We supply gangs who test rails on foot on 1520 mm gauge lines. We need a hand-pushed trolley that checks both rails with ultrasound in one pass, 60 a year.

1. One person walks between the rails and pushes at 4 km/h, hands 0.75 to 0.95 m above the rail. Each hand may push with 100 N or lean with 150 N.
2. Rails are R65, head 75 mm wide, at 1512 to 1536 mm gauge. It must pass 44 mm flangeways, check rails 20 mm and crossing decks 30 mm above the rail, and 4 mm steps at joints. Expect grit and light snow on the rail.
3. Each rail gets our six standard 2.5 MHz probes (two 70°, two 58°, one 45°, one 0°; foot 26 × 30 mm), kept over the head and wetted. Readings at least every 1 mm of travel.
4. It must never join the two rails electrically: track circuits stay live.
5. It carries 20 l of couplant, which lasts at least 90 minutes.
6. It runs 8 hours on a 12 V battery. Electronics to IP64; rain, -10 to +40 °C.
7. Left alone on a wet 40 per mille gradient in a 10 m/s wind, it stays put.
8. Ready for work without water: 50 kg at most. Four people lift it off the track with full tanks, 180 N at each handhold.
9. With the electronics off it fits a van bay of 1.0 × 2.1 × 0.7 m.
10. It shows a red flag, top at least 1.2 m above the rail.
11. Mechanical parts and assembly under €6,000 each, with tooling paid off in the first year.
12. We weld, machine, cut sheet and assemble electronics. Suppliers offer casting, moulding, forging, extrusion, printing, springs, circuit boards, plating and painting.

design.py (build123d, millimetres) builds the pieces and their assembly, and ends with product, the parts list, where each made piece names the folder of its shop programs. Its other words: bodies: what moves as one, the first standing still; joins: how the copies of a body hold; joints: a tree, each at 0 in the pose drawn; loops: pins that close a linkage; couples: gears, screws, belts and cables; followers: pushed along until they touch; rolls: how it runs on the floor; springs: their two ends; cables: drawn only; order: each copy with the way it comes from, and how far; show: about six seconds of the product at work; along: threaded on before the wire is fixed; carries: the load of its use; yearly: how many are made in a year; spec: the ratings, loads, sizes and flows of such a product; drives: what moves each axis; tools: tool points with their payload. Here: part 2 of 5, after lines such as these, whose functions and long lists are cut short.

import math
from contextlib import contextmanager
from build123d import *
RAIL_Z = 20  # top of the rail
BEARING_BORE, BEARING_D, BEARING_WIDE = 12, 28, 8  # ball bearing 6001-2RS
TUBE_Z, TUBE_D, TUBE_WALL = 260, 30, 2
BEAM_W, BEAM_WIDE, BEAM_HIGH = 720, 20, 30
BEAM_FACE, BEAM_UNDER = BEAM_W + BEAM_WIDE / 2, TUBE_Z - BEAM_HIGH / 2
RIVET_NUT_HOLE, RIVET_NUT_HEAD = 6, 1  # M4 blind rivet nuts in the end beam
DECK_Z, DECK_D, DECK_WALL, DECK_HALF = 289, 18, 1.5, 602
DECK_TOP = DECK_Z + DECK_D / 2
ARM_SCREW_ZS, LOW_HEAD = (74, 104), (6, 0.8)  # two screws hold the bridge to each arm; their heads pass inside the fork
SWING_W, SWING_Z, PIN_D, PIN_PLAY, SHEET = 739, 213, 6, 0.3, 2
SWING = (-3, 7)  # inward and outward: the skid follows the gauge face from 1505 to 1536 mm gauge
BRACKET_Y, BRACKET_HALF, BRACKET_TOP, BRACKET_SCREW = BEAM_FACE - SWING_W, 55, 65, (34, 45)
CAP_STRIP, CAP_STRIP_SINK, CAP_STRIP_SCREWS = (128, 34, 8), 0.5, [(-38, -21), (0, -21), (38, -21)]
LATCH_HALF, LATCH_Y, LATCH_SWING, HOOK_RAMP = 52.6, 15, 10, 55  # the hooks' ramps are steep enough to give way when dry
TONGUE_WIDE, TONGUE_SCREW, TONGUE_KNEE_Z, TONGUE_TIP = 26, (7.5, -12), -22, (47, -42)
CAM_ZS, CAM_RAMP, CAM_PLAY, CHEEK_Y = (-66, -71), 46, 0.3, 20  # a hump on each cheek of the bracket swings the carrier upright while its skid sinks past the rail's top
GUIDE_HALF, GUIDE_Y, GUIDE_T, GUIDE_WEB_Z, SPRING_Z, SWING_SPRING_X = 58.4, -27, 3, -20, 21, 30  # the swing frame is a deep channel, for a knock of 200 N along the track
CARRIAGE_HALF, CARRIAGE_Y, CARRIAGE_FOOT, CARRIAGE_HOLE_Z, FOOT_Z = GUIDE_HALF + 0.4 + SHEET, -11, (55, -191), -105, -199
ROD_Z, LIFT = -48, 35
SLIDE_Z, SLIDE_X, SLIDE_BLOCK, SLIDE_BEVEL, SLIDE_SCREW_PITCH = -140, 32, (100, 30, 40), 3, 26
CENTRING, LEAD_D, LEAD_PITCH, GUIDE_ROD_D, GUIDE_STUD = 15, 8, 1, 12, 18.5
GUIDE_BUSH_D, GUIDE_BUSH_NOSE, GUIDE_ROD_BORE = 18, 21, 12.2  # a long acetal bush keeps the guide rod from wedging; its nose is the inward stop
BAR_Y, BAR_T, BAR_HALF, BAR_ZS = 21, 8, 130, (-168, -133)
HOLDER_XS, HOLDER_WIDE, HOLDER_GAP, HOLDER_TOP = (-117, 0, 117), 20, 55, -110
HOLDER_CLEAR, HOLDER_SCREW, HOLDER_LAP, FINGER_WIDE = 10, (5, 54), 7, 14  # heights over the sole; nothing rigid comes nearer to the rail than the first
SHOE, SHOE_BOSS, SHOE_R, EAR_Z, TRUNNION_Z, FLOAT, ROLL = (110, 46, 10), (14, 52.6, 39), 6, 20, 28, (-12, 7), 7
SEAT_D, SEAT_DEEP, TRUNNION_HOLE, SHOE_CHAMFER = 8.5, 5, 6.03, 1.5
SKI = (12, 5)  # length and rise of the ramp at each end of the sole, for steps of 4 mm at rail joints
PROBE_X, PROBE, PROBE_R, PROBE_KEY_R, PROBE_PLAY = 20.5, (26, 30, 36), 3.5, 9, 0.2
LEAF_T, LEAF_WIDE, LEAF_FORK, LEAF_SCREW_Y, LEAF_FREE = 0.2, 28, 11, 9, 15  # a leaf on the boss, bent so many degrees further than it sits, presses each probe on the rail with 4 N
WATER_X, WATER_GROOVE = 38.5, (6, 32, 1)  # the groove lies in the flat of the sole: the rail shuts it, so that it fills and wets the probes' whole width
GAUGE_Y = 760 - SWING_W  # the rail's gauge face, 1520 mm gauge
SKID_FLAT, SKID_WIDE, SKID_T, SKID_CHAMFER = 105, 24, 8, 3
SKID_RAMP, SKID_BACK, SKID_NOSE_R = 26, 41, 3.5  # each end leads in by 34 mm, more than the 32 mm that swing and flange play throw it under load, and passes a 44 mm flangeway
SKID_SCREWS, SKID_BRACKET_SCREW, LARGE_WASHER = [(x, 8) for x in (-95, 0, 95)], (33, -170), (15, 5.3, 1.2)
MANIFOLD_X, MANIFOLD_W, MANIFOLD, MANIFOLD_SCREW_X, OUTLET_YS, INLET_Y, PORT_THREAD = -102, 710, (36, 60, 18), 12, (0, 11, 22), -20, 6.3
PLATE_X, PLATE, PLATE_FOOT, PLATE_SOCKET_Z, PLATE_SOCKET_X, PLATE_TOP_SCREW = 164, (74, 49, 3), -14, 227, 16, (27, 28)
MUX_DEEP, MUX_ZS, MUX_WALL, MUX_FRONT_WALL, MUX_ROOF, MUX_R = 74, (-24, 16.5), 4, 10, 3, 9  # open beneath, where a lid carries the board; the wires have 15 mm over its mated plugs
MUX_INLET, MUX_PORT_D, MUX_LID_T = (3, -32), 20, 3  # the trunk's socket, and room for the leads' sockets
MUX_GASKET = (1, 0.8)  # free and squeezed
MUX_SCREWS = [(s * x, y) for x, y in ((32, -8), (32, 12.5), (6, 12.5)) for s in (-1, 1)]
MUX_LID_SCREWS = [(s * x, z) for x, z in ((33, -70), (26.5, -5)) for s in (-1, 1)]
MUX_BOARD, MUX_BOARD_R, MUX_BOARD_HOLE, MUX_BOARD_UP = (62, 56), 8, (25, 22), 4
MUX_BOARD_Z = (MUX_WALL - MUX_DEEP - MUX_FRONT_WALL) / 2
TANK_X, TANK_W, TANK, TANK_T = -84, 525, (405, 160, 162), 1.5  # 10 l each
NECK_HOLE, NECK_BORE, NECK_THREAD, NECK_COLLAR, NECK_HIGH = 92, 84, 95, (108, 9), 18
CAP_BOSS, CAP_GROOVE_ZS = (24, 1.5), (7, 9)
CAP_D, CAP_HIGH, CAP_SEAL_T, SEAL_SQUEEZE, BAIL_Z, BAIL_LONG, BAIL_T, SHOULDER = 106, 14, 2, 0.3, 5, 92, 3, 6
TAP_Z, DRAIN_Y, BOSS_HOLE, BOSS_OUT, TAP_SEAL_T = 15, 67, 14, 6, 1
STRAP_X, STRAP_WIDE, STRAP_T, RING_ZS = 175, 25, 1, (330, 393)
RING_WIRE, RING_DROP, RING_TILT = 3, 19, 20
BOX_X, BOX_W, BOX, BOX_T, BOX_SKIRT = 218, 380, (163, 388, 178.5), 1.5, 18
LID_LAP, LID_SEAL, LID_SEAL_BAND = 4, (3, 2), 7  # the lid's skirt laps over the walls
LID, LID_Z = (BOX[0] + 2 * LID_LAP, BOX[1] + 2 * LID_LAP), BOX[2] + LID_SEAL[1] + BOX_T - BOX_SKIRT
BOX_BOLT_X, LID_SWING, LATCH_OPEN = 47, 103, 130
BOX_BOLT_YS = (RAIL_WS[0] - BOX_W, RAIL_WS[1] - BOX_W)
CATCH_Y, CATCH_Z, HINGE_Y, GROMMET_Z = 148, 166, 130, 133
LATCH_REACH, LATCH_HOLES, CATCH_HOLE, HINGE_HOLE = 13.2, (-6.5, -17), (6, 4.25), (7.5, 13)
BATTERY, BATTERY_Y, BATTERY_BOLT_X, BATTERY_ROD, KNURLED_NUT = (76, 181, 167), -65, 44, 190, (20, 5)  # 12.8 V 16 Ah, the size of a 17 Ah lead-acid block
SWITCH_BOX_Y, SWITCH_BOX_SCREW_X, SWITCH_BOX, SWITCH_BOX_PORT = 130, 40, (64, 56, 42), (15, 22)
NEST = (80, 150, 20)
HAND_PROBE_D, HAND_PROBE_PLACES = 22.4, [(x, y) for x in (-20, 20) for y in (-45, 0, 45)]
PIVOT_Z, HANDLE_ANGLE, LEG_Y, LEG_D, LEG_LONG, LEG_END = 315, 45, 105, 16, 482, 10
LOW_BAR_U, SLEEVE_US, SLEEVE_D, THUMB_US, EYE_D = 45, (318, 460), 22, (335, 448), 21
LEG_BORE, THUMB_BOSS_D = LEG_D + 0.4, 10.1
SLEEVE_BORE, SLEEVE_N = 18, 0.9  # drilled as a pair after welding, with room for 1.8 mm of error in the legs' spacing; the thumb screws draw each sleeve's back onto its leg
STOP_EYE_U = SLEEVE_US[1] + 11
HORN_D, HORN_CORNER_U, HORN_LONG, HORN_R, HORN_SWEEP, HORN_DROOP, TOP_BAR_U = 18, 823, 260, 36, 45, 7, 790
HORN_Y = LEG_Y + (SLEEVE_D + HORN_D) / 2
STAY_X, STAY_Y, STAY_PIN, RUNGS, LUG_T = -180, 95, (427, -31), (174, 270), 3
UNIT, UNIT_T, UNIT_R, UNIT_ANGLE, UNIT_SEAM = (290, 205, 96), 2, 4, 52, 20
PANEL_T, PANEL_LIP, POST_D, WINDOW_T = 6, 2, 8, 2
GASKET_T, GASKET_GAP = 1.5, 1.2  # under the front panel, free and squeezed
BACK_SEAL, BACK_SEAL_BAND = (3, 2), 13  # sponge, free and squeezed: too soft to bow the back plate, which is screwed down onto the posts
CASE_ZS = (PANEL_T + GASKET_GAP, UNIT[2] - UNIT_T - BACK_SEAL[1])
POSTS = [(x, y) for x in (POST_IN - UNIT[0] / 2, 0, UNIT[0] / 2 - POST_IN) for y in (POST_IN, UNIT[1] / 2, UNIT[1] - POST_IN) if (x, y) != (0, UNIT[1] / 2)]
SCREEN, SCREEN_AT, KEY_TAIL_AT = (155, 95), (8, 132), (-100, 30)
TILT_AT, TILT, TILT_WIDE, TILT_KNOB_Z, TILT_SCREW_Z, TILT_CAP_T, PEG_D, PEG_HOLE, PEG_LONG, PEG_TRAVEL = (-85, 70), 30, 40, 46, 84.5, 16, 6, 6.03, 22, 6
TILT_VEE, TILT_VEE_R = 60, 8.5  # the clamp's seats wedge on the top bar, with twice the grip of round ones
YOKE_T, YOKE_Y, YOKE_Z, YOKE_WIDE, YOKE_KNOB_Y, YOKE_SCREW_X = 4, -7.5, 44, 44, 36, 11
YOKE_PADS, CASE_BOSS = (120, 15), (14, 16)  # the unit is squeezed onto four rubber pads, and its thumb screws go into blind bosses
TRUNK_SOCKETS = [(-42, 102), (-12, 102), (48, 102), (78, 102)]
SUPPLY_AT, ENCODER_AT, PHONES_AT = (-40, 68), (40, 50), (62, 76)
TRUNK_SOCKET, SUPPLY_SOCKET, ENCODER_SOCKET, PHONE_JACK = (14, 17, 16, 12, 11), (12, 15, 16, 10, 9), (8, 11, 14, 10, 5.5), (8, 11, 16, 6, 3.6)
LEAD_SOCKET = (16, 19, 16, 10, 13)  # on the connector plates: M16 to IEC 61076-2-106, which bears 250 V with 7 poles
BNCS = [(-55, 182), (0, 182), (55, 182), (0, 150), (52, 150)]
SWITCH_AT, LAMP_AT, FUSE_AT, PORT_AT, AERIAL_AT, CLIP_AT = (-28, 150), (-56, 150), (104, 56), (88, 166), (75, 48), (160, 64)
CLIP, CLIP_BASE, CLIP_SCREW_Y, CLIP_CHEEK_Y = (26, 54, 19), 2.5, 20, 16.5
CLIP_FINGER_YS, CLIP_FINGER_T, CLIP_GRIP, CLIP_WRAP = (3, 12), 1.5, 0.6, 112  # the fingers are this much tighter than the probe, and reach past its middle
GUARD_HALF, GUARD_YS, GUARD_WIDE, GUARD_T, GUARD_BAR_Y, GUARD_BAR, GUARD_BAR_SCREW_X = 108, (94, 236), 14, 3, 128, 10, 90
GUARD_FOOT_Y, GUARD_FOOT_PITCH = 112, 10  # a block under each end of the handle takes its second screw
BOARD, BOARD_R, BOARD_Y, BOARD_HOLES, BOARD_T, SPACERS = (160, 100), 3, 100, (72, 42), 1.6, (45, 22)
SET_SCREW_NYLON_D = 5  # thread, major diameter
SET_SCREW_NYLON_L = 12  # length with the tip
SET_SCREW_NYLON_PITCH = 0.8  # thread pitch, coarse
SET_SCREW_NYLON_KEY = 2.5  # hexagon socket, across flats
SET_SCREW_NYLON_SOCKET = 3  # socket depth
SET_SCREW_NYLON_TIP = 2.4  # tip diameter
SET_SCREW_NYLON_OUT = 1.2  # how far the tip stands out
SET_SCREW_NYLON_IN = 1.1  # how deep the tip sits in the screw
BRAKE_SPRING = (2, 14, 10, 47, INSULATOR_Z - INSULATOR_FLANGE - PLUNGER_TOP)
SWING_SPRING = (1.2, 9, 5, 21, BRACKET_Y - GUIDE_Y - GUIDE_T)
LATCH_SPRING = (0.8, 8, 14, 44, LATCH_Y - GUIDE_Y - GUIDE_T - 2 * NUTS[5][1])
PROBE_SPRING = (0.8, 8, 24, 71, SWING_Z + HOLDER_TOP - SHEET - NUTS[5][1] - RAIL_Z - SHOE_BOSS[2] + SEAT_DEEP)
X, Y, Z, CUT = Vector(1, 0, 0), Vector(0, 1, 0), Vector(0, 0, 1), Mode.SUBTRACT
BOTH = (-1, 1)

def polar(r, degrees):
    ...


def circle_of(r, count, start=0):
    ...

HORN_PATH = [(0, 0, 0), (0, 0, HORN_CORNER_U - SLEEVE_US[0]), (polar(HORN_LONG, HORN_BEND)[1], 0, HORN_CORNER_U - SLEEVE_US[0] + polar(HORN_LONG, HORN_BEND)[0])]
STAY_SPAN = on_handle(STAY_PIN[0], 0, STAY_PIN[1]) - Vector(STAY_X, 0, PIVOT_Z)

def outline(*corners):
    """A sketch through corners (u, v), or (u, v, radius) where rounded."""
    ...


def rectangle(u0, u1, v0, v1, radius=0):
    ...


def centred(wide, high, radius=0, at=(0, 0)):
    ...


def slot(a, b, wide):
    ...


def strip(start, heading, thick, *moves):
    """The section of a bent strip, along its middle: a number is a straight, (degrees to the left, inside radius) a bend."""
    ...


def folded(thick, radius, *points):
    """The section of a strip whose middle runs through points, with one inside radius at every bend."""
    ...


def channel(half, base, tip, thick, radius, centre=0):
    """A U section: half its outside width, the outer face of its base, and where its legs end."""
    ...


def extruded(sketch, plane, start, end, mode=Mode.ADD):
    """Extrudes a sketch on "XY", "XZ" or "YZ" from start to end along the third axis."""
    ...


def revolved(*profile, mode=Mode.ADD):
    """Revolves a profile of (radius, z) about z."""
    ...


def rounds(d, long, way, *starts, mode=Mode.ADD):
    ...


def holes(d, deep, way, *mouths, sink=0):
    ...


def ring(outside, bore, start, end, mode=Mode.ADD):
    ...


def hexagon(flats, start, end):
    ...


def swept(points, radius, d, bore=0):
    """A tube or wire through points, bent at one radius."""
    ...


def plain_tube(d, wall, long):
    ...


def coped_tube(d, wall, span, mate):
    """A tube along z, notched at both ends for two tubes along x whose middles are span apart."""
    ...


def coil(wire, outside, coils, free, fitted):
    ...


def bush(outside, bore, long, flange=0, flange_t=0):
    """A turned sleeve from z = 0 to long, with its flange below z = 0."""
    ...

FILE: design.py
# ---------------------------------------------------------------- probe carriers


def make_carrier_bracket():
    flat, back, hump = BRACKET_HALF - 2 * SHEET, BRACKET_Y + 2 * SHEET, PIN_D / 2 + CAM_PLAY
    room, toe = hump + CAM_PLAY - polar(ROD_Z, SWING[1])[1], CAM_ZS[1] - (CHEEK_Y - hump) / math.tan(math.radians(CAM_RAMP))
    cam = [(CHEEK_Y, toe, 3), (hump, CAM_ZS[1], 2), (hump, CAM_ZS[0], 6), (room, ROD_Z - 1, 6), (room, -7.5, 3)]  # the lower lift rod runs on this edge
    with BuildPart() as bracket:
        extruded(folded(SHEET, SHEET, (BRACKET_Y + 1, 11), (BRACKET_Y + 1, BRACKET_TOP - 1), (-31, BRACKET_TOP - 1)), "YZ", -flat, flat)
        extruded(channel(BRACKET_HALF, BRACKET_Y, 0, SHEET, SHEET), "XY", 11, BRACKET_TOP - 8)
        for s in BOTH:
            extruded(outline((back, BRACKET_TOP - 8), (7.5, BRACKET_TOP - 8, 4), (7.5, 18, 6), (CHEEK_Y, 0, 10), *cam, (-7.5, -7.5, 7), (-7.5, 8), (back, 8)), "YZ", s * (BRACKET_HALF - SHEET), s * BRACKET_HALF)
        holes(PIN_D + 0.2, 2 * BRACKET_HALF, X, (-BRACKET_HALF, 0, 0))
        holes(5.5, SHEET, Y, *[(s * BRACKET_SCREW[0], BRACKET_Y, BRACKET_SCREW[1]) for s in BOTH])
        holes(4, SHEET, Y, *[(s * SWING_SPRING_X, BRACKET_Y, SPRING_Z) for s in BOTH])
        holes(13, SHEET, Y, (0, BRACKET_Y, SPRING_Z))
        holes(4.5, SHEET, -Z, *[(*p, BRACKET_TOP) for p in CAP_STRIP_SCREWS])
    return bracket.part


def make_cap_strip():
    with BuildPart() as cap:
        extruded(centred(*CAP_STRIP[:2], 2, (0, -16)), "XY", 0, CAP_STRIP[2])
        holes(4.5, CAP_STRIP[2], -Z, *[(*p, CAP_STRIP[2]) for p in CAP_STRIP_SCREWS], sink=9 + 2 * CAP_STRIP_SINK)
    return cap.part


def make_swing_frame():
    top, foot, bend = BEAM_UNDER - SWING_Z - 1.4, ROD_Z - LIFT - 9, GUIDE_Y + 2 * GUIDE_T
    with BuildPart() as frame:
        extruded(channel(GUIDE_HALF, GUIDE_Y, bend + 1, GUIDE_T, GUIDE_T), "XY", GUIDE_WEB_Z, top)
        for s in BOTH:
            extruded(outline((bend, top), (-12, top, 3), (CHEEK_Y, 0, 10), (CHEEK_Y, foot, 6), (-8, foot, 6), (-8, foot + LIFT, 10), (bend + 2, GUIDE_WEB_Z), (bend, GUIDE_WEB_Z)),
                     "YZ", s * (GUIDE_HALF - GUIDE_T), s * GUIDE_HALF)
        extruded(slot((0, ROD_Z - LIFT), (0, ROD_Z + LIFT), PIN_D + 0.3), "YZ", -GUIDE_HALF, GUIDE_HALF, CUT)
        holes(PIN_D + 0.2, 2 * GUIDE_HALF, X, (-GUIDE_HALF, 0, 0))
        for s in BOTH:
            extruded(slot(*[(s * SWING_SPRING_X, SPRING_Z - polar(GUIDE_Y, a)[1]) for a in SWING], 4.8), "XZ", GUIDE_Y, GUIDE_Y + GUIDE_T, CUT)
        holes(5, GUIDE_T, Y, (0, GUIDE_Y, SPRING_Z))
    return frame.part


def make_lift_catch():
    face, bend, r, jaw = LATCH_Y + SHEET, LATCH_Y - SHEET, PIN_D / 2, PIN_D / 2 + 0.3
    neck, toe, rise = 4.5, 5, math.tan(math.radians(HOOK_RAMP))
    upper, lower = ROD_Z + 7, ROD_Z - 7
    mouth = Face(Wire.make_circle(jaw - ROD_Z), [Wire.make_circle(-jaw - ROD_Z)]) & rectangle(-PIN_D, r, lower, upper)  # arcs about the pin: the hook leaves the rod without moving it
    with BuildPart() as catch:
        extruded(channel(LATCH_HALF, face, 5, SHEET, SHEET), "XY", -20, 26)
        for s in BOTH:  # each hook takes the upper rod at work and the lower rod when lifted
            extruded(outline((bend, 26), (3, 26), (3, 10), (-7, 4, 3), (-7, -7, 5), (neck, -7), (neck, upper + (neck + r) * rise), (-r, upper), (-r, lower),
                             (toe, lower - (toe + r) * rise, 2), (bend, lower, 3)), "YZ", s * (LATCH_HALF - SHEET), s * LATCH_HALF)
        extruded(mouth.faces()[0], "YZ", -LATCH_HALF, LATCH_HALF, CUT)
        holes(PIN_D + 0.2, 2 * LATCH_HALF, X, (-LATCH_HALF, 0, 0))
        holes(5, SHEET, Y, (0, LATCH_Y, SPRING_Z))
        holes(3.4, SHEET, Y, *[(s * TONGUE_SCREW[0], LATCH_Y, TONGUE_SCREW[1]) for s in BOTH])
    return catch.part


def make_catch_tongue():
    back, half = LATCH_Y + 1.5 * SHEET, TONGUE_WIDE / 2
    knee, tip = Vector(0, back, TONGUE_KNEE_Z), Vector(0, *TONGUE_TIP)
    with BuildPart() as tongue:
        extruded(folded(SHEET, SHEET, (back, TONGUE_SCREW[1] + 5), (back, TONGUE_KNEE_Z), TONGUE_TIP), "YZ", -half, half)
        holes(3.4, SHEET, Y, *[(s * TONGUE_SCREW[0], back - SHEET / 2, TONGUE_SCREW[1]) for s in BOTH])
        extrude(Plane(tip, X, X.cross(tip - knee)) * slot((half - 5, -12), (half + 5, -12), 7), SHEET, both=True, mode=CUT)  # notch for a finger tip
    return tongue.part


def make_carriage():
    top, foot, ear, back = ROD_Z + 7, ROD_Z - LIFT - 9, CARRIAGE_HALF - SHEET, CARRIAGE_Y + SHEET
    wing = [(*CARRIAGE_FOOT, 3), (CARRIAGE_FOOT[0], -124, 3), (124, -124, 3), (124, -114), (74, top, 3), (ear + 2 * SHEET, top), (ear + 2 * SHEET, foot - 4)]
    with BuildPart() as carriage:
        extruded(outline(*wing, *[(-c[0], *c[1:]) for c in wing[::-1]]), "XZ", CARRIAGE_Y, back)
        for s in BOTH:
            extruded(folded(SHEET, SHEET, (s * (ear + 6), back - 1), (s * (ear + 1), back - 1), (s * (ear + 1), 8)), "XY", foot, top)
        holes(PIN_D + 0.2, 2 * CARRIAGE_HALF, X, (-CARRIAGE_HALF, 0, ROD_Z), (-CARRIAGE_HALF, 0, ROD_Z - LIFT))
        holes(GUIDE_BUSH_NOSE + 1.5, SHEET, Y, (SLIDE_X, CARRIAGE_Y, SLIDE_Z))
        holes(LEAD_D + 1, SHEET, Y, (-SLIDE_X, CARRIAGE_Y, SLIDE_Z))
        holes(6, SHEET, Y, (0, CARRIAGE_Y, CARRIAGE_HOLE_Z))
        holes(5.5, SHEET, Y, *[(0, CARRIAGE_Y, SLIDE_Z + s * SLIDE_SCREW_PITCH / 2) for s in BOTH])
        holes(5.3, SHEET, Y, *[(s * SKID_BRACKET_SCREW[0], CARRIAGE_Y, SKID_BRACKET_SCREW[1]) for s in BOTH])
    return carriage.part


def clipped_pin(grip):
    """A length of ground rod, with a groove for a DIN 6799 5 clip at each end."""
    r, groove = PIN_D / 2, grip / 2 + PIN_PLAY
    end = [(r, groove), (2.5, groove), (2.5, groove + 0.75), (r, groove + 0.75), (r, groove + 2.5), (r - 0.5, groove + 3), (0, groove + 3)]
    with BuildPart() as pin:
        revolved(*end, *[(x, -z) for x, z in end[::-1]])
    return pin.part


def make_swing_pin():
    return clipped_pin(2 * GUIDE_HALF)


def make_lift_rod():
    return clipped_pin(2 * CARRIAGE_HALF)


def skid_plan():
    back, tip = GAUGE_Y - SKID_BACK, SKID_FLAT + SKID_BACK / math.tan(math.radians(SKID_RAMP))
    end = [(SKID_FLAT, GAUGE_Y - SKID_WIDE, 20), (tip - 40, back, 20), (tip, back, SKID_NOSE_R), (SKID_FLAT, GAUGE_Y, 40)]
    return outline(*end, *[(-x, y, r) for x, y, r in end[::-1]])


def make_skid():
    with BuildPart() as skid:
        extruded(skid_plan(), "XY", -SKID_T, 0)
        chamfer(skid.faces().sort_by(Axis.Z)[0].edges(), SKID_CHAMFER)  # leads it down over the rail's corner
        holes(5.3, SKID_T, -Z, *SKID_SCREWS)
    return skid.part


def make_skid_bracket():
    back, (x, z) = CARRIAGE_Y + SHEET, SKID_BRACKET_SCREW
    side = [(SKID_FLAT, FOOT_Z), (SKID_FLAT, FOOT_Z + 12, 3), (CARRIAGE_FOOT[0], FOOT_Z + 12, 5), (CARRIAGE_FOOT[0], z + 9, 3)]
    with BuildPart() as bracket:
        extruded(folded(SHEET, SHEET, (back + 1, z + 9), (back + 1, FOOT_Z + 1), (16, FOOT_Z + 1)), "YZ", -SKID_FLAT, SKID_FLAT)
        extruded(outline(*side, *[(-c[0], *c[1:]) for c in side[::-1]]), "XZ", back, GAUGE_Y, Mode.INTERSECT)
        holes(5.3, SHEET, Y, *[(s * x, back, z) for s in BOTH])
        holes(5.3, SHEET, Z, *[(*p, FOOT_Z) for p in SKID_SCREWS])
    return bracket.part


def make_slide_block():
    long, thick, high = SLIDE_BLOCK
    with BuildPart() as block:
        extruded(outline((-thick, SLIDE_BEVEL - high / 2), (0, -high / 2), (0, high / 2), (-thick, high / 2)), "YZ", -long / 2, long / 2)  # bevelled underneath, to clear decks when swung out
        holes(GUIDE_BUSH_D, thick, -Y, (SLIDE_X, 0, 0))
        holes(LEAD_D, thick, -Y, (-SLIDE_X, 0, 0))
        holes(5, thick, -Y, *[(0, 0, s * SLIDE_SCREW_PITCH / 2) for s in BOTH])
        holes(5, long / 2 - SLIDE_X, X, (-long / 2, -thick / 2, 0))  # a nylon-tipped screw drags on the lead screw
    return block.part


SLIDE_REACH = BAR_Y - CARRIAGE_Y + SLIDE_BLOCK[1] + CENTRING  # from the probe bar to the knobs


def knob_profile():
    return [(0, -SLIDE_REACH - 9), (10, -SLIDE_REACH - 9), (11, -SLIDE_REACH - 8), (11, -SLIDE_REACH - 0.5), (10.5, -SLIDE_REACH)]


def make_guide_rod():
    r = GUIDE_ROD_D / 2 - 0.025
    with BuildPart() as rod:
        revolved(*knob_profile(), (r, -SLIDE_REACH), (r, -0.5), (r - 0.5, 0), (4, 0), (4, GUIDE_STUD - 0.8), (3.2, GUIDE_STUD), (0, GUIDE_STUD))
    return rod.part


def make_lead_screw():
    r, journal, groove = LEAD_D / 2, PIN_D / 2 - 0.025, BAR_T + 0.05
    with BuildPart() as screw:
        revolved(*knob_profile(), (r - 0.7, -SLIDE_REACH), (r - 0.7, 2 - SLIDE_REACH), (r, 2 - SLIDE_REACH), (r, -0.5), (r - 0.5, 0), (journal, 0), (journal, groove), (2.5, groove),
                 (2.5, groove + 0.75), (journal, groove + 0.75), (journal, groove + 2.5), (journal - 0.5, groove + 3), (0, groove + 3))
    return screw.part


def make_guide_bush():
    return bush(GUIDE_BUSH_D + 0.1, GUIDE_ROD_BORE, SLIDE_BLOCK[1] - 0.5, GUIDE_BUSH_NOSE, BAR_Y - CARRIAGE_Y - CENTRING)


SOLE_Z = RAIL_Z - SWING_Z  # the rail's top, from the swing pin
FLOAT_SLOT = (*[(0, TRUNNION_Z + z) for z in FLOAT], PIN_D + 0.3)
TRUNNION_HALF = HOLDER_GAP + SHEET - SHOE_BOSS[1] / 2 - PIN_PLAY  # its clips have the same play outside the holder as the shoe has inside


def make_probe_bar():
    sole = SOLE_Z - SLIDE_Z
    with BuildPart() as bar:
        extruded(rectangle(-BAR_HALF, BAR_HALF, BAR_ZS[0] - SLIDE_Z, BAR_ZS[1] - SLIDE_Z, 1), "XZ", 0, BAR_T)
        for x in HOLDER_XS:  # room for the trunnion's clip
            extruded(slot((x, sole), (x, sole + TRUNNION_Z + FLOAT[1]), 13), "XZ", 0, BAR_T, CUT)
        holes(8.2, BAR_T, Y, (SLIDE_X, 0, 0))
        holes(PIN_D, BAR_T, Y, (-SLIDE_X, 0, 0))
        holes(4.5, BAR_T, Y, *[(x + s * HOLDER_SCREW[0], 0, sole + HOLDER_SCREW[1]) for x in HOLDER_XS for s in BOTH])
    return bar.part


def make_probe_holder():
    inner, outer, top = -(HOLDER_GAP + SHEET) / 2, (HOLDER_GAP - SHEET) / 2, HOLDER_TOP - SOLE_Z
    half, (x, z) = HOLDER_WIDE / 2, HOLDER_SCREW
    with BuildPart() as holder:
        extruded(folded(SHEET, SHEET, (inner, HOLDER_CLEAR), (inner, top - 1), (outer, top - 1), (outer, z - HOLDER_LAP)), "YZ", -half, half)
        extruded(outline((-half, HOLDER_CLEAR, 8), (half, HOLDER_CLEAR, 8), (half, top), (-half, top)), "XZ", -HOLDER_GAP, HOLDER_GAP, Mode.INTERSECT)
        extruded(slot(*FLOAT_SLOT), "XZ", -HOLDER_GAP, 0, CUT)
        for d, leg in ((4.5, inner), (3.4, outer)):
            holes(d, SHEET, Y, *[(s * x, leg - SHEET / 2, z) for s in BOTH])
        holes(5, SHEET, -Z, (0, 0, top))
    return holder.part


def make_holder_clip():
    (x, z), finger = HOLDER_SCREW, FINGER_WIDE / 2
    side = [(finger, HOLDER_CLEAR, finger - 1), (finger, TRUNNION_Z - 4, 2), (13, TRUNNION_Z - 4, 2), (13, z + HOLDER_LAP, 5)]
    with BuildPart() as clip:
        extruded(outline(*side, *[(-c[0], *c[1:]) for c in side[::-1]]), "XZ", 0, SHEET)
        extruded(slot(*FLOAT_SLOT), "XZ", 0, SHEET, CUT)
        holes(3.4, SHEET, Y, *[(s * x, 0, z) for s in BOTH])
    return clip.part


def make_trunnion():
    return clipped_pin(2 * TRUNNION_HALF)


def probe_plan(play=0):
    """A probe's section; the large corner lets it into its window one way only."""
    x, y = (PROBE[0] - play) / 2, (PROBE[1] - play) / 2
    return outline((x, -y, PROBE_R), (x, y, PROBE_KEY_R), (-x, y, PROBE_R), (-x, -y, PROBE_R))


PROBE_SEATS = [Rot(0, 0, turn) * Pos(PROBE_X, 0, 0) for turn in (180, 0)]
WATER_SLOT = (*[(WATER_X, s * (WATER_GROOVE[1] - WATER_GROOVE[0]) / 2) for s in BOTH], WATER_GROOVE[0])


def make_probe_shoe():
    (long, wide, sole), (boss, ears, high) = SHOE, SHOE_BOSS
    with BuildPart() as shoe:
        extruded(centred(long, wide, SHOE_R), "XY", 0, sole)
        chamfer(shoe.faces().sort_by(Axis.Z)[0].edges(), SHOE_CHAMFER)
        for s in BOTH:
            extruded(outline((s * (long / 2 - SKI[0]), 0), (s * long / 2, 0), (s * long / 2, SKI[1])), "XZ", -wide, wide, CUT)
        extruded(centred(boss, wide), "XY", sole, EAR_Z)
        extruded(centred(boss, ears), "XY", EAR_Z, high)
        for seat in PROBE_SEATS:  # the probes slide down in these windows as they wear
            extruded(seat * probe_plan(), "XY", 0, sole, CUT)
        holes(3, 6.5, -Z, *[(0, s * LEAF_SCREW_Y, high) for s in BOTH])
        holes(SEAT_D, SEAT_DEEP, -Z, (0, 0, high))
        holes(TRUNNION_HOLE, ears, Y, (0, -ears / 2, TRUNNION_Z))
        extruded(slot(*WATER_SLOT), "XY", 0, WATER_GROOVE[2], CUT)
        holes(5, sole, Z, (WATER_X, 0))  # couplant to the sole
    return shoe.part


def make_probe_leaf():
    seat = SHOE_BOSS[2]
    arm = [(SHOE_BOSS[0] / 2 + 0.5, seat + LEAF_T / 2), (PROBE_X, PROBE[2]), (PROBE_X + 5, PROBE[2] + 1)]
    with BuildPart() as leaf:
        extruded(folded(LEAF_T, 2, *[(-x, z) for x, z in arm[::-1]], *arm), "XZ", -LEAF_WIDE / 2, LEAF_WIDE / 2)
        for s in BOTH:  # forked round the probe's socket
            extruded(centred(2 * LEAF_FORK, LEAF_FORK, 2, (s * (PROBE_X + LEAF_FORK / 2), 0)), "XY", PROBE[2] - 1, seat + 1, CUT)
        holes(SEAT_D + 0.5, LEAF_T, Z, (0, 0, seat))
        holes(3.2, LEAF_T, Z, *[(0, s * LEAF_SCREW_Y, seat) for s in BOTH])
    return leaf.part


def make_manifold():
    wide, long, high = MANIFOLD
    with BuildPart() as block:
        extruded(centred(wide, long), "XY", -high, 0)
        holes(4.2, long - 5, Y, (0, -long / 2, -high / 2))
        holes(5, PORT_THREAD, Y, (0, -long / 2, -high / 2))
        for d, deep in ((4.2, high / 2), (5, PORT_THREAD)):
            holes(d, deep, -Z, (0, INLET_Y))
            holes(d, deep, Z, *[(0, y, -high) for y in OUTLET_YS])
        holes(4.5, high, -Z, *[(s * MANIFOLD_SCREW_X, BEAM_W - MANIFOLD_W) for s in BOTH])
    return block.part


def make_connector_plate():
    wide, high, thick = PLATE
    with BuildPart() as plate:
        extruded(rectangle(-wide / 2, wide / 2, PLATE_FOOT, PLATE_FOOT + high, 2), "XY", 0, thick)
        holes(LEAD_SOCKET[0] + 0.2, thick, Z, *[(s * PLATE_SOCKET_X, 0) for s in BOTH])
        for s in BOTH:
            extruded(slot((s * PLATE_TOP_SCREW[0], PLATE_TOP_SCREW[1]), (s * PLATE_TOP_SCREW[0], high), 4.5), "XY", 0, thick, CUT)
        holes(3.4, thick, Z, *MUX_SCREWS)
    return plate.part


def mux_plan():
    return rectangle(-PLATE[0] / 2, PLATE[0] / 2, -MUX_DEEP, 0)


def mux_pocket():
    return rectangle(MUX_WALL - PLATE[0] / 2, PLATE[0] / 2 - MUX_WALL, MUX_WALL - MUX_DEEP, -MUX_FRONT_WALL, MUX_R)


def mux_case(inlet, wall):
    with BuildPart() as case:
        extruded(mux_plan(), "XZ", *MUX_ZS)
        extruded(mux_pocket(), "XZ", MUX_ZS[0], MUX_ZS[1] - MUX_ROOF, CUT)
        holes(MUX_PORT_D, MUX_FRONT_WALL + MUX_WALL, -Z, *[(s * PLATE_SOCKET_X, 0) for s in BOTH])
        holes(3, MUX_FRONT_WALL - 1.5, -Z, *MUX_SCREWS)
        holes(3, 10, Y, *[(x, MUX_ZS[0], z) for x, z in MUX_LID_SCREWS])
        holes(TRUNK_SOCKET[0] + 0.2, wall, inlet.z_dir, inlet.origin)
    return case.part


MUX_TOP_INLET = Plane((0, MUX_ZS[1] - MUX_ROOF, MUX_INLET[1]), X, Y)
MUX_END_INLET = Plane((PLATE[0] / 2 - MUX_WALL, *MUX_INLET), Y, X)


def make_top_entry_case():
    return mux_case(MUX_TOP_INLET, MUX_ROOF)


def make_end_entry_case():
    return mux_case(MUX_END_INLET, MUX_WALL)


def make_mux_gasket():
    with BuildPart() as gasket:
        extruded(rectangle(-PLATE[0] / 2, PLATE[0] / 2, PLATE_FOOT, MUX_ZS[1]), "XY", -MUX_GASKET[0], 0)
        holes(MUX_PORT_D, MUX_GASKET[0], -Z, *[(s * PLATE_SOCKET_X, 0) for s in BOTH])
        holes(3.2, MUX_GASKET[0], -Z, *MUX_SCREWS)
    return gasket.part


MUX_BOARD_HOLES = [(s * MUX_BOARD_HOLE[0], k * MUX_BOARD_HOLE[1]) for s in BOTH for k in BOTH]


def make_mux_lid():
    with BuildPart() as lid:
        extruded(mux_plan(), "XZ", -MUX_LID_T, 0)
        holes(3.4, MUX_LID_T, -Y, *[(x, 0, z) for x, z in MUX_LID_SCREWS], *[(x, 0, MUX_BOARD_Z - y) for x, y in MUX_BOARD_HOLES])
    return lid.part


def make_mux_lid_gasket():
    with BuildPart() as gasket:
        extruded(mux_plan(), "XZ", 0, MUX_GASKET[0])
        extruded(mux_pocket(), "XZ", 0, MUX_GASKET[0], CUT)
        holes(3.2, MUX_GASKET[0], Y, *[(x, 0, z) for x, z in MUX_LID_SCREWS])
    return gasket.part


def make_mux_board():
    with BuildPart() as board:
        extruded(centred(*MUX_BOARD, MUX_BOARD_R), "XY", 0, BOARD_T)
        holes(3.2, BOARD_T, Z, *MUX_BOARD_HOLES)
    return board.part


def make_brake_spring():
    return coil(*BRAKE_SPRING)


def make_swing_spring():
    return coil(*SWING_SPRING)


def make_catch_spring():
    return coil(*LATCH_SPRING)


def make_probe_spring():
    return coil(*PROBE_SPRING)


# ---------------------------------------------------------------- tanks


def make_tank_trough():
    long, wide, high = TANK
    with BuildPart() as trough:
        extruded(channel(wide / 2, 0, high, TANK_T, TANK_T), "YZ", -long / 2, long / 2)
        extruded(outline((-long / 2, 0), (long / 2, 0), (long / 2, high, 2 * TANK_T), (-long / 2, high, 2 * TANK_T)), "XZ", -wide, wide, Mode.INTERSECT)
        holes(BOSS_HOLE, TANK_T, -Y, (0, wide / 2, TAP_Z))
    return trough.part


def make_tank_top():
    long, wide, high = TANK
    half = wide / 2 - TANK_T
    with BuildPart() as top:
        extruded(channel(long / 2, high, TANK_T, TANK_T, TANK_T), "XZ", -half, half)
        extruded(outline((-half, TANK_T, TANK_T), (half, TANK_T, TANK_T), (half, high), (-half, high)), "YZ", -long, long, Mode.INTERSECT)
        holes(NECK_HOLE, TANK_T, -Z, (0, 0, high))
        holes(BOSS_HOLE, TANK_T, X, (-long / 2, DRAIN_Y, TAP_Z))
    return top.part


def make_tank_neck():
    bore, thread, spigot, (collar, high) = NECK_BORE / 2, NECK_THREAD / 2, NECK_HOLE / 2 - 0.15, NECK_COLLAR
    with BuildPart() as neck:
        revolved((bore, -3), (spigot - 0.5, -3), (spigot, -2.5), (spigot, 0), (collar / 2, 0), (collar / 2, high), (thread - 1, high), (thread - 1, high + 2.5), (thread, high + 2.5),
                 (thread, NECK_HIGH - 1), (thread - 1, NECK_HIGH), (bore, NECK_HIGH))
        for s in BOTH:
            holes(4, 10, -s * Y, (0, s * collar / 2, BAIL_Z))
    return neck.part


CAP_DEEP = NECK_HIGH + CAP_SEAL_T - SEAL_SQUEEZE - NECK_COLLAR[1] - 0.7


def make_tank_cap():
    r, thread, boss, top = CAP_D / 2, NECK_THREAD / 2, CAP_BOSS[0] / 2, CAP_HIGH + CAP_BOSS[1]
    with BuildPart() as cap:
        revolved((thread + 0.5, 0), (r, 0), (r, CAP_HIGH - 1.5), (r - 1.5, CAP_HIGH), (boss, CAP_HIGH), (boss, top), (0.75, top), (0.75, CAP_DEEP),
                 (thread + 0.3, CAP_DEEP), (thread + 0.3, CAP_DEEP - 3), (thread, CAP_DEEP - 3), (thread, 0.5))  # vented at its middle
        ring(CAP_D + 2, CAP_D - 2, *CAP_GROOVE_ZS, CUT)
    return cap.part


def make_cap_seal():
    return plain_tube(NECK_THREAD - 0.4, 6, CAP_SEAL_T)


def make_tap_boss():
    return bush(BOSS_HOLE - 0.2, 10, 3, 18, BOSS_OUT)  # tapped M10 x 1


BAIL_HALF = NECK_COLLAR[0] / 2 + SHOULDER - 0.5


def make_tank_bail():
    with BuildPart() as bail:
        extruded(channel(BAIL_HALF, BAIL_LONG, -4.5, BAIL_T, 8), "XY", -4.5, 4.5)
        extruded(outline((-4.5, -4.5, 4), (BAIL_LONG, -4.5), (BAIL_LONG, 4.5), (-4.5, 4.5, 4)), "YZ", -BAIL_HALF, BAIL_HALF, Mode.INTERSECT)
        holes(5.2, 2 * BAIL_HALF, X, (-BAIL_HALF, 0, 0))
    return bail.part


def make_tank_strap():
    loop, dip = RING_WIRE / 2 + 0.1, 40
    outer, inner = (DECK_TOP + TANK[2] - STRAP_T - z for z in RING_ZS)
    middle, gap = loop + STRAP_T / 2, STRAP_T + 0.2
    run = (middle + polar(middle, dip)[0] - gap - (middle - polar(middle, dip)[0])) / polar(1, dip)[1]
    tail = 12 + 2 * polar(middle, dip)[1] + polar(run, dip)[0]
    with BuildPart() as strap:  # each end goes round a ring and is sewn back
        extruded(strip(((TANK[1] + STRAP_T) / 2 + gap, tail - outer - STRAP_T), -90, STRAP_T, 12, (dip, loop), run, (-180 - dip, loop), outer, (90, STRAP_T), TANK[1] - 2 * STRAP_T,
                       (90, STRAP_T), inner, (-180 - dip, loop), run, (dip, loop), 12), "YZ", -STRAP_WIDE / 2, STRAP_WIDE / 2)
    return strap.part


STRAP_SPRING = (1.4, 9, 24, 45, RING_ZS[1] - RING_ZS[0] - RING_WIRE - 4)  # it pulls; its end loops take the hook and the inner ring


def make_strap_spring():
    return coil(*STRAP_SPRING)

# ---------------------------------------------------------------- tool boxes


def make_box_floor():
    x, y, bend = BOX[0] / 2 + BOX_T, BOX[1] / 2 + BOX_T, 2 * BOX_T
    with BuildPart() as floor:  # a tray folded on four sides; its relieved corners drain and vent the box
        extruded(channel(x, 0, BOX_SKIRT, BOX_T, BOX_T), "XZ", bend + 0.5 - y, y - bend - 0.5)
        extruded(channel(y, 0, BOX_SKIRT, BOX_T, BOX_T), "YZ", bend + 0.5 - x, x - bend - 0.5)
        for s in BOTH:
            extruded(rectangle(BOX_T - y, y - BOX_T, bend + 1.5, BOX_SKIRT), "YZ", s * (x - BOX_T), s * x)
            extruded(rectangle(BOX_T + 0.3 - x, x - BOX_T - 0.3, bend + 1.5, BOX_SKIRT), "XZ", s * (y - BOX_T), s * y)
        holes(5.5, BOX_T, Z, *[(s * BOX_BOLT_X, w) for s in BOTH for w in BOX_BOLT_YS], *[(s * BATTERY_BOLT_X, BATTERY_Y) for s in BOTH])
        holes(4.5, BOX_T, Z, *[(s * SWITCH_BOX_SCREW_X, SWITCH_BOX_Y) for s in BOTH])
    return floor.part


def make_box_front():
    deep, long, high = BOX
    with BuildPart() as wall:
        extruded(folded(BOX_T, BOX_T, *[(x, s * (long - BOX_T) / 2) for x, s in ((BOX_T - deep / 2, -1), ((deep - BOX_T) / 2, -1), ((deep - BOX_T) / 2, 1), (BOX_T - deep / 2, 1))]), "XY", 2 * BOX_T, high)
        holes(12, long, Y, (0, -long / 2, GROMMET_Z))
        holes(2.6, BOX_T, -X, *[(deep / 2, s * CATCH_Y, CATCH_Z - LATCH_REACH + z) for s in BOTH for z in LATCH_HOLES])
    return wall.part


def make_box_back():
    deep, long, high = BOX
    with BuildPart() as wall:
        extruded(rectangle(-long / 2, long / 2, 2 * BOX_T, high), "YZ", -deep / 2, BOX_T - deep / 2)
        holes(3.1, BOX_T, X, *[(-deep / 2, s * HINGE_Y + k * HINGE_HOLE[1], LID_Z - HINGE_HOLE[0]) for s in BOTH for k in BOTH])
    return wall.part


def make_box_lid():
    deep, long = LID
    with BuildPart() as lid:
        extruded(channel(deep / 2, BOX_SKIRT, 0, BOX_T, BOX_T), "XZ", -long / 2, long / 2)
        holes(2.6, BOX_T, -X, *[(deep / 2, s * CATCH_Y + k * CATCH_HOLE[1], CATCH_Z - LID_Z + CATCH_HOLE[0]) for s in BOTH for k in BOTH])
        holes(3.1, BOX_T, X, *[(-deep / 2, s * HINGE_Y + k * HINGE_HOLE[1], HINGE_HOLE[0]) for s in BOTH for k in BOTH])
    return lid.part


def make_lid_end():
    half, high = LID[0] / 2 - BOX_T, BOX_SKIRT - BOX_T
    with BuildPart() as end:
        extruded(outline((-half, 0), (half, 0), (half, high, BOX_T), (-half, high, BOX_T)), "XZ", -BOX_T / 2, BOX_T / 2)
    return end.part


def make_lid_seal():
    deep, long = BOX[0] + 2, BOX[1] + 2
    with BuildPart() as seal:
        extruded(centred(deep, long, 2), "XY", -LID_SEAL[0], 0)
        extruded(centred(deep - 2 * LID_SEAL_BAND, long - 2 * LID_SEAL_BAND, 2), "XY", -LID_SEAL[0], 0, CUT)
    return seal.part


def make_latch_packer():
    with BuildPart() as packer:
        extruded(rectangle(-21, 2.7, -4.5, 4.5, 1), "XY", -LID_LAP, 0)
        holes(2.6, LID_LAP, -Z, *[(x, 0) for x in LATCH_HOLES])
    return packer.part


def make_hinge_packer():
    with BuildPart() as packer:
        extruded(rectangle(-13, -2, -20, 20, 1), "XY", -LID_LAP, 0)
        holes(3.1, LID_LAP, -Z, *[(-HINGE_HOLE[0], s * HINGE_HOLE[1]) for s in BOTH])
    return packer.part


def make_battery_bar():
    with BuildPart() as bar:
        extruded(centred(2 * BATTERY_BOLT_X + 18, 25, 3), "XY", 0, LUG_T)
        holes(5.5, LUG_T, Z, *[(s * BATTERY_BOLT_X, 0) for s in BOTH])
    return bar.part


def make_probe_nest():
    with BuildPart() as nest:
        extruded(centred(*NEST[:2], 5), "XY", 0, NEST[2])
        holes(HAND_PROBE_D - 0.4, NEST[2], Z, *HAND_PROBE_PLACES)
    return nest.part


# ---------------------------------------------------------------- handle


def make_lower_leg():
    with BuildPart() as leg:
        ring(LEG_D, LEG_D - 2 * TUBE_WALL, -LEG_END, LEG_LONG)
        holes(6.2, LEG_D, X, (-LEG_D / 2, 0, 0))
        holes(4.2, LEG_D, Y, (0, -LEG_D / 2, STOP_EYE_U))
    return leg.part


def make_low_bar():
    return coped_tube(LEG_D, DECK_WALL, 2 * LEG_Y, LEG_D)


def make_stop_eye():
    with BuildPart() as eye:
        ring(EYE_D, LEG_BORE, -11, 11)
        holes(4.2, EYE_D, Y, (0, -EYE_D / 2, 0))
    return eye.part


def make_leg_sleeve():
    with BuildPart() as sleeve:
        ring(SLEEVE_D, SLEEVE_BORE, 0, SLEEVE_US[1] - SLEEVE_US[0])
        holes(THUMB_BOSS_D + 0.1, SLEEVE_D, X, *[(0, 0, u - SLEEVE_US[0]) for u in THUMB_US])
    return sleeve.part


def make_sleeve_bar():
    return coped_tube(LEG_D, DECK_WALL, 2 * LEG_Y, SLEEVE_D)


def make_thumb_boss():
    return bush(THUMB_BOSS_D, 5, 10)


def make_stay_lug():
    foot = SLEEVE_N - STAY_PIN[1] - SLEEVE_D / 2
    with BuildPart() as lug:
        extruded(outline((-16, foot), (-10, -10, 8), (10, -10, 8), (16, foot)), "XY", -LUG_T / 2, LUG_T / 2)
        holes(6.2, LUG_T, Z, (0, 0, -LUG_T / 2))
    return lug.part


def make_horn():
    with BuildPart() as horn:
        swept(HORN_PATH, HORN_R, HORN_D, HORN_D - 2 * TUBE_WALL)
    return horn.part


def make_top_bar():
    with BuildPart() as bar:
        add(coped_tube(HORN_D, TUBE_WALL, 2 * HORN_Y, HORN_D))
        holes(PEG_HOLE, 2 * HORN_D, PEG_WAY, PEG_WAY * -HORN_D)
    return bar.part


PEG_WAY = Vector(*polar(1, -UNIT_ANGLE - HANDLE_ANGLE))  # straight away from the unit


def make_stay_leg():
    with BuildPart() as leg:
        ring(LEG_D, LEG_D - 2 * DECK_WALL, -LEG_END, round(STAY_SPAN.length) + LEG_END)
        holes(6.2, LEG_D, X, (-LEG_D / 2, 0, 0), (-LEG_D / 2, 0, STAY_SPAN.length))
    return leg.part


def make_stay_rung():
    return coped_tube(LEG_D, DECK_WALL, 2 * STAY_Y, LEG_D)


# ---------------------------------------------------------------- electronic unit


def tilt_seat(side):
    (y, z), apex = TILT_AT, HORN_D / 2 / math.sin(math.radians(TILT_VEE / 2))
    half = apex * math.tan(math.radians(TILT_VEE / 2))
    return outline((y, z - half), (y + side * apex, z, TILT_VEE_R), (y, z + half))


def make_tilt_block():
    y = TILT_AT[0]
    with BuildPart() as block:
        extruded(outline((YOKE_Y, 30), (y + 1, 30, 3), (y + 1, 91, 3), (y + 22, 91, 3), (y + 40, 62, 10), (YOKE_Y, 62)), "YZ", -TILT_WIDE / 2, TILT_WIDE / 2)
        extruded(tilt_seat(1), "YZ", -TILT_WIDE / 2, TILT_WIDE / 2, CUT)
        holes(5, 14, -Y, *[(s * YOKE_SCREW_X, YOKE_Y, YOKE_Z) for s in BOTH])
        holes(8, 20, Y, (0, y + 1, TILT_KNOB_Z))
        holes(5, 16, Y, (0, y + 1, TILT_SCREW_Z))
    return block.part


def make_tilt_cap():
    y, z = TILT_AT
    with BuildPart() as cap:
        extruded(rectangle(y - 1 - TILT_CAP_T, y - 1, 30, 91, 3), "YZ", -TILT_WIDE / 2, TILT_WIDE / 2)
        extruded(tilt_seat(-1), "YZ", -TILT_WIDE / 2, TILT_WIDE / 2, CUT)
        extruded(slot((0, z - PEG_TRAVEL), (0, z + PEG_TRAVEL), PEG_D + 0.4), "XZ", y - 1 - TILT_CAP_T, y, CUT)  # the peg in this slot limits the tilt
        holes(9, TILT_CAP_T, -Y, (0, y - 1, TILT_KNOB_Z))
        holes(5.5, TILT_CAP_T, -Y, (0, y - 1, TILT_SCREW_Z))
    return cap.part


TILT_STUD = 32


def make_tilt_knob():
    ribs = [(r, z + step) for z in range(30, 54, 6) for r, step in ((13, 0), (11.5, 0), (11.5, 2), (13, 2))]
    with BuildPart() as knob:
        revolved((0, -TILT_STUD), (3.2, -TILT_STUD), (4, 0.8 - TILT_STUD), (4, 0), (8, 0), (8, 20), (13, 25), *ribs, (13, 55), (11, 57), (0, 57))
    return knob.part


def make_yoke():
    half = UNIT[0] / 2 + 0.1 + YOKE_T
    with BuildPart() as yoke:
        extruded(channel(half, YOKE_Y, YOKE_KNOB_Y + 17, YOKE_T, 4), "XY", YOKE_Z - YOKE_WIDE / 2, YOKE_Z + YOKE_WIDE / 2)
        extruded(outline((YOKE_Y, YOKE_Z - YOKE_WIDE / 2), (YOKE_KNOB_Y + 17, YOKE_Z - YOKE_WIDE / 2, 4), (YOKE_KNOB_Y + 17, YOKE_Z + YOKE_WIDE / 2, 4), (YOKE_Y, YOKE_Z + YOKE_WIDE / 2)), "YZ", -half, half, Mode.INTERSECT)
        holes(5.5, 2 * half, X, (-half, YOKE_KNOB_Y, YOKE_Z))
        holes(5.5, YOKE_T, Y, *[(s * YOKE_SCREW_X, YOKE_Y, YOKE_Z) for s in BOTH])
    return yoke.part


def make_case_top():
    with BuildPart() as case:
        extruded(channel(UNIT[0] / 2, UNIT[1], UNIT_SEAM, UNIT_T, UNIT_R), "XY", *CASE_ZS)
        holes(5.5, UNIT[0], X, (-UNIT[0] / 2, YOKE_KNOB_Y, YOKE_Z))
        holes(12.2, UNIT_T, -Y, (AERIAL_AT[0], UNIT[1], AERIAL_AT[1]))
        holes(3.4, UNIT_T, X, *[(-UNIT[0] / 2, CLIP_AT[0] + s * CLIP_SCREW_Y, CLIP_AT[1]) for s in BOTH])
    return case.part


def make_case_bottom():
    with BuildPart() as case:
        extruded(channel(UNIT[0] / 2, 0, UNIT_SEAM, UNIT_T, UNIT_R), "XY", *CASE_ZS)
    return case.part


def make_case_post():
    long = UNIT[2] - UNIT_T - CASE_ZS[0]
    with BuildPart() as post:
        rounds(POST_D, long, Z, (0, 0))
        holes(3, 10, Z, (0, 0))
        holes(3, 10, -Z, (0, 0, long))
    return post.part


def make_case_boss():
    d, long = CASE_BOSS
    with BuildPart() as boss:
        rounds(d, long, Z, (0, 0))
        holes(5, long - 3, Z, (0, 0))
    return boss.part


def unit_plan(grow=0):
    return centred(UNIT[0] + 2 * grow, UNIT[1] + 2 * grow, UNIT_R + UNIT_T + grow, (0, UNIT[1] / 2))


def make_case_gasket():
    with BuildPart() as gasket:
        extruded(unit_plan(), "XY", 0, GASKET_T)
        extruded(centred(UNIT[0] - 22, UNIT[1] - 22, 3, (0, UNIT[1] / 2)), "XY", 0, GASKET_T, CUT)
        holes(3.4, GASKET_T, Z, *POSTS)
    return gasket.part


def make_back_seal():
    with BuildPart() as seal:
        extruded(unit_plan(), "XY", -BACK_SEAL[0], 0)
        extruded(centred(UNIT[0] - 2 * BACK_SEAL_BAND, UNIT[1] - 2 * BACK_SEAL_BAND, 3, (0, UNIT[1] / 2)), "XY", -BACK_SEAL[0], 0, CUT)
        holes(POST_D - 0.3, BACK_SEAL[0], -Z, *POSTS)  # stretched over the posts
    return seal.part


def make_front_panel():
    with BuildPart() as panel:
        extruded(unit_plan(PANEL_LIP), "XY", 0, PANEL_T)
        extruded(centred(SCREEN[0] + 2, SCREEN[1] + 2, 3, SCREEN_AT), "XY", 0, PANEL_T, CUT)
        extruded(slot((KEY_TAIL_AT[0] - 10, KEY_TAIL_AT[1]), (KEY_TAIL_AT[0] + 10, KEY_TAIL_AT[1]), 6), "XY", 0, PANEL_T, CUT)  # for the keypad's tail
        holes(3.4, PANEL_T, Z, *POSTS, sink=6.7)
    return panel.part


def make_window():
    with BuildPart() as pane:
        extruded(centred(SCREEN[0] + 14, SCREEN[1] + 14, 4), "XY", 0, WINDOW_T)
    return pane.part


BOARD_POSTS = [(s * BOARD_HOLES[0], BOARD_Y + k * BOARD_HOLES[1]) for s in BOTH for k in BOTH]


HANDLE_FEET = [(s * (GUARD_HALF - GUARD_T - GUARD_BAR / 2), GUARD_FOOT_Y) for s in BOTH]
HANDLE_SCREWS = [*[(s * GUARD_BAR_SCREW_X, GUARD_BAR_Y) for s in BOTH], *[(x, y - GUARD_FOOT_PITCH) for x, y in HANDLE_FEET]]


def make_back_plate():
    with BuildPart() as plate:
        extruded(unit_plan(), "XY", -UNIT_T, 0)
        holes(3.4, UNIT_T, -Z, *POSTS, *BOARD_POSTS, *[(PORT_AT[0], PORT_AT[1] + s * 14) for s in BOTH])
        holes(TRUNK_SOCKET[0] + 0.2, UNIT_T, -Z, *TRUNK_SOCKETS)
        holes(SUPPLY_SOCKET[0] + 0.2, UNIT_T, -Z, SUPPLY_AT, FUSE_AT)
        holes(ENCODER_SOCKET[0] + 0.2, UNIT_T, -Z, ENCODER_AT, PHONES_AT)
        holes(9.7, UNIT_T, -Z, *BNCS)
        holes(6.2, UNIT_T, -Z, SWITCH_AT, LAMP_AT)
        holes(4.5, UNIT_T, -Z, *HANDLE_SCREWS)
        extruded(centred(15.4, 16.4, 1, PORT_AT), "XY", -UNIT_T, 0, CUT)
    return plate.part


def make_unit_handle():
    (low, high), x = GUARD_YS, GUARD_HALF - GUARD_T / 2
    with BuildPart() as handle:
        extruded(folded(GUARD_T, 4, (-x, low), (-x, high - 18), (18 - x, high), (x - 18, high), (x, high - 18), (x, low)), "XY", 0, GUARD_WIDE)
        holes(4.5, 2 * GUARD_HALF, X, *[(-GUARD_HALF, y, GUARD_BAR / 2) for y in (GUARD_BAR_Y, GUARD_FOOT_Y)])
    return handle.part


def make_handle_bar():
    half = GUARD_HALF - GUARD_T
    with BuildPart() as bar:
        extruded(rectangle(-GUARD_BAR / 2, GUARD_BAR / 2, 0, GUARD_BAR), "YZ", -half, half)
        for s in BOTH:
            holes(4, 10, -s * X, (s * half, 0, GUARD_BAR / 2))
            holes(4, GUARD_BAR, Z, (s * GUARD_BAR_SCREW_X, 0, 0))
    return bar.part


def make_handle_foot():
    half = GUARD_BAR / 2
    with BuildPart() as foot:
        extruded(rectangle(-half, half, 0, GUARD_BAR), "XZ", -GUARD_FOOT_PITCH - 6, 6)
        holes(4, GUARD_BAR, X, (-half, 0, half))
        holes(4, GUARD_BAR, Z, (0, -GUARD_FOOT_PITCH, 0))
    return foot.part


def make_handle_grip():
    with BuildPart() as grip:
        extruded(rectangle(-11, 4, -2.5, GUARD_WIDE + 2.5, 2), "YZ", -84, 84)
        extruded(rectangle(-GUARD_T / 2 - 0.1, GUARD_T / 2 + 0.1, -3, GUARD_WIDE), "YZ", -84, 84, CUT)
        holes(30, 2 * GUARD_WIDE, Z, *[(x, -21, -5) for x in range(-65, 66, 26)])  # for the fingers
    return grip.part


def make_probe_clip():
    (wide, long, high), r = CLIP, (HAND_PROBE_D - CLIP_GRIP) / 2
    ends = [(0, s * (long - wide) / 2) for s in BOTH]
    with BuildPart() as clip:  # a hand probe snaps in between four fingers and lies between two cheeks
        extruded(slot(*ends, wide), "XY", 0, high)
        extruded(slot(*ends, wide - 2 * CLIP_BASE), "XY", CLIP_BASE, high, CUT)
        extruded(centred(wide, 2 * CLIP_CHEEK_Y), "XY", CLIP_BASE, high, CUT)
        extruded(slot((0, CLIP_BASE + r), (0, high + r), 10.5), "XZ", -long / 2, 0, CUT)  # for the probe's neck
        for s in BOTH:
            finger = strip((0, CLIP_BASE - CLIP_FINGER_T / 2 - 0.1), 90 - 90 * s, CLIP_FINGER_T, (s * CLIP_WRAP, r), (-s * 65, 1), 2)
            for k in BOTH:
                extruded(finger, "XZ", *[k * y for y in CLIP_FINGER_YS])
        holes(3.4, CLIP_BASE, Z, *[(0, s * CLIP_SCREW_Y) for s in BOTH])
    return clip.part


def unit_board():
    with BuildPart() as board:
        extruded(centred(*BOARD, BOARD_R), "XY", 0, BOARD_T)
        holes(3.2, BOARD_T, Z, *[(x, y - BOARD_Y) for x, y in BOARD_POSTS])
    return board.part


def make_pulser_board():
    return unit_board()


def make_processor_board():
    return unit_board()


# ---------------------------------------------------------------- standard parts and bought units

HEADS = {  # thread: head diameter (across flats for a hexagon) and height
    "ISO7045": {3: (5.6, 2.4), 4: (8, 3.1), 5: (9.5, 3.7)},
    "ISO7380": {5: (9.5, 2.75)},
    "ISO4762": {3: (5.5, 3), 4: (7, 4), 5: (8.5, 5)},
    "ISO10642": {3: (6.7, 1.85), 4: (9, 2.5)},
    "ISO4017": {6: (10, 4)},
}


def make_screw(norm, d, long):
    (head, high), r = HEADS[norm][d], d / 2
    shank = [(r, 0.12 * d - long), (r - 0.12 * d, -long), (0, -long)]
    top = 0 if norm == "ISO10642" else high
    with BuildPart() as screw:
        if norm == "ISO10642":
            revolved((0, 0), (head / 2, 0), (r, -high), *shank)
        elif norm == "ISO4017":
            revolved((0, 0), (r, 0), *shank)
        else:
            revolved((0, high), (head / 2, high, (0.1 if norm == "ISO4762" else 0.6) * high), (head / 2, 0), (r, 0), *shank)
        if norm == "ISO4017":
            hexagon(head, 0, high)
        elif norm == "ISO7045":
            for size in ((0.9 * d, 0.2 * d), (0.2 * d, 0.9 * d)):
                extruded(centred(*size), "XY", high / 2, high, CUT)
        else:
            extruded(outline(*circle_of(0.38 * d, 6)), "XY", top - 0.4 * d, top, CUT)
    return screw.part


def make_set_screw_nylon_screw():
    up = (Align.CENTER, Align.CENTER, Align.MIN)
    with BuildPart() as screw:
        with Locations((0, 0, SET_SCREW_NYLON_OUT)):
            Cylinder(SET_SCREW_NYLON_D / 2, SET_SCREW_NYLON_L - SET_SCREW_NYLON_OUT, align=up)
        chamfer(screw.edges().filter_by(GeomType.CIRCLE), 0.6 * SET_SCREW_NYLON_PITCH)
        with Locations((0, 0, SET_SCREW_NYLON_OUT)):
            Cylinder(SET_SCREW_NYLON_TIP / 2, SET_SCREW_NYLON_IN, align=up, mode=Mode.SUBTRACT)
        with BuildSketch(Plane.XY.offset(SET_SCREW_NYLON_L)):
            RegularPolygon(SET_SCREW_NYLON_KEY / 2, 6, major_radius=False)
        extrude(amount=-SET_SCREW_NYLON_SOCKET, mode=Mode.SUBTRACT)
    return screw.part


def make_set_screw_nylon_tip():
    with BuildPart() as tip:
        Cylinder(SET_SCREW_NYLON_TIP / 2, SET_SCREW_NYLON_OUT + SET_SCREW_NYLON_IN, align=(Align.CENTER, Align.CENTER, Align.MIN))
        chamfer(tip.edges().sort_by(Axis.Z)[0], 0.08 * SET_SCREW_NYLON_TIP)
    return tip.part


def make_nut(d, flats, high, collar=0):
    with BuildPart() as nut:
        hexagon(flats, 0, high)
        if collar:
            revolved((0, high), (0.47 * flats, high), (0.4 * flats, collar), (0, collar))
        holes(d, high + collar, Z, (0, 0))
    return nut.part


def make_washer(outside, bore, thick):
    return plain_tube(outside, (outside - bore) / 2, thick)


def make_low_head_screw():
    d, high = LOW_HEAD
    with BuildPart() as screw:
        revolved((0, high), (d / 2, high, 0.3), (d / 2, 0), (1.5, 0), (1.5, -9.6), (1.1, -10), (0, -10))
        extruded(outline(*circle_of(0.87, 6)), "XY", high - 1.5, high, CUT)
    return screw.part


def make_rivet(d, grip):
    with BuildPart() as rivet:
        revolved((0, 0.5 * d), (0.87 * d, 0.5 * d, 0.45 * d), (0.87 * d, 0), (d / 2, 0), (d / 2, -grip), (0.87 * d, -grip), (0.87 * d, -grip - 0.5 * d, 0.45 * d), (0, -grip - 0.5 * d))
    return rivet.part


def make_e_clip():
    with BuildPart() as clip:
        ring(11, 5, 0, 0.7)
        extruded(outline((0, -2.05), (6, -2.6), (6, 2.6), (0, 2.05)), "XY", 0, 0.7, CUT)
    return clip.part


def make_dowel(d, long):
    with BuildPart() as pin:
        revolved((0, 0), (d / 2 - 0.4, 0), (d / 2, 0.8), (d / 2, long - 0.8), (d / 2 - 0.4, long), (0, long))
    return pin.part


def make_bearing_ring(outside, bore):
    return plain_tube(outside, (outside - bore) / 2, BEARING_WIDE)


def make_rivet_nut():
    r = RIVET_NUT_HOLE / 2
    with BuildPart() as nut:  # its neck folds to a collar behind the wall
        revolved((2, -10), (r - 0.4, -10), (r, -9.6), (r, 0), (4.5, 0), (4.5, RIVET_NUT_HEAD), (2.35, RIVET_NUT_HEAD), (2.35, -5.5), (2, -5.5))
    return nut.part


def make_pad():
    with BuildPart() as pad:
        revolved((0, 0), (6, 0), (5.05, -4), (0, -4))
    return pad.part


def make_thumb_screw(long, collar):
    with BuildPart() as screw:
        revolved((0, collar + 4), (9.4, collar + 4), (10, collar + 3.4), (10, collar), *([(5, collar), (5, 0)] if collar else []), (2.5, 0), (2.5, 0.6 - long), (1.9, -long), (0, -long))
    return screw.part


def make_shoulder_screw():
    with BuildPart() as screw:
        revolved((0, SHOULDER + 4), (4.5, SHOULDER + 4, 0.6), (4.5, SHOULDER), (2.5, SHOULDER), (2.5, 0), (2, 0), (2, -8), (0, -8))
        extruded(outline(*circle_of(1.5, 6)), "XY", SHOULDER + 1.5, SHOULDER + 4, CUT)
    return screw.part


def make_standoff(d, flats, long, stud):
    with BuildPart() as standoff:
        hexagon(flats, 0, long)
        holes(d, min(9, long - 1.5), -Z, (0, 0, long))
        if stud:
            rounds(d, stud, -Z, (0, 0))
        else:
            holes(d, 9, Z, (0, 0))
    return standoff.part


def make_rubber_grip(d, bore, long, lip):
    with BuildPart() as grip:
        revolved((bore / 2, 0), (d / 2, 0, 1), (d / 2, long - 7), (d / 2 + lip, long - 5), (d / 2 + lip, long, 1.5), (bore / 2, long))
    return grip.part
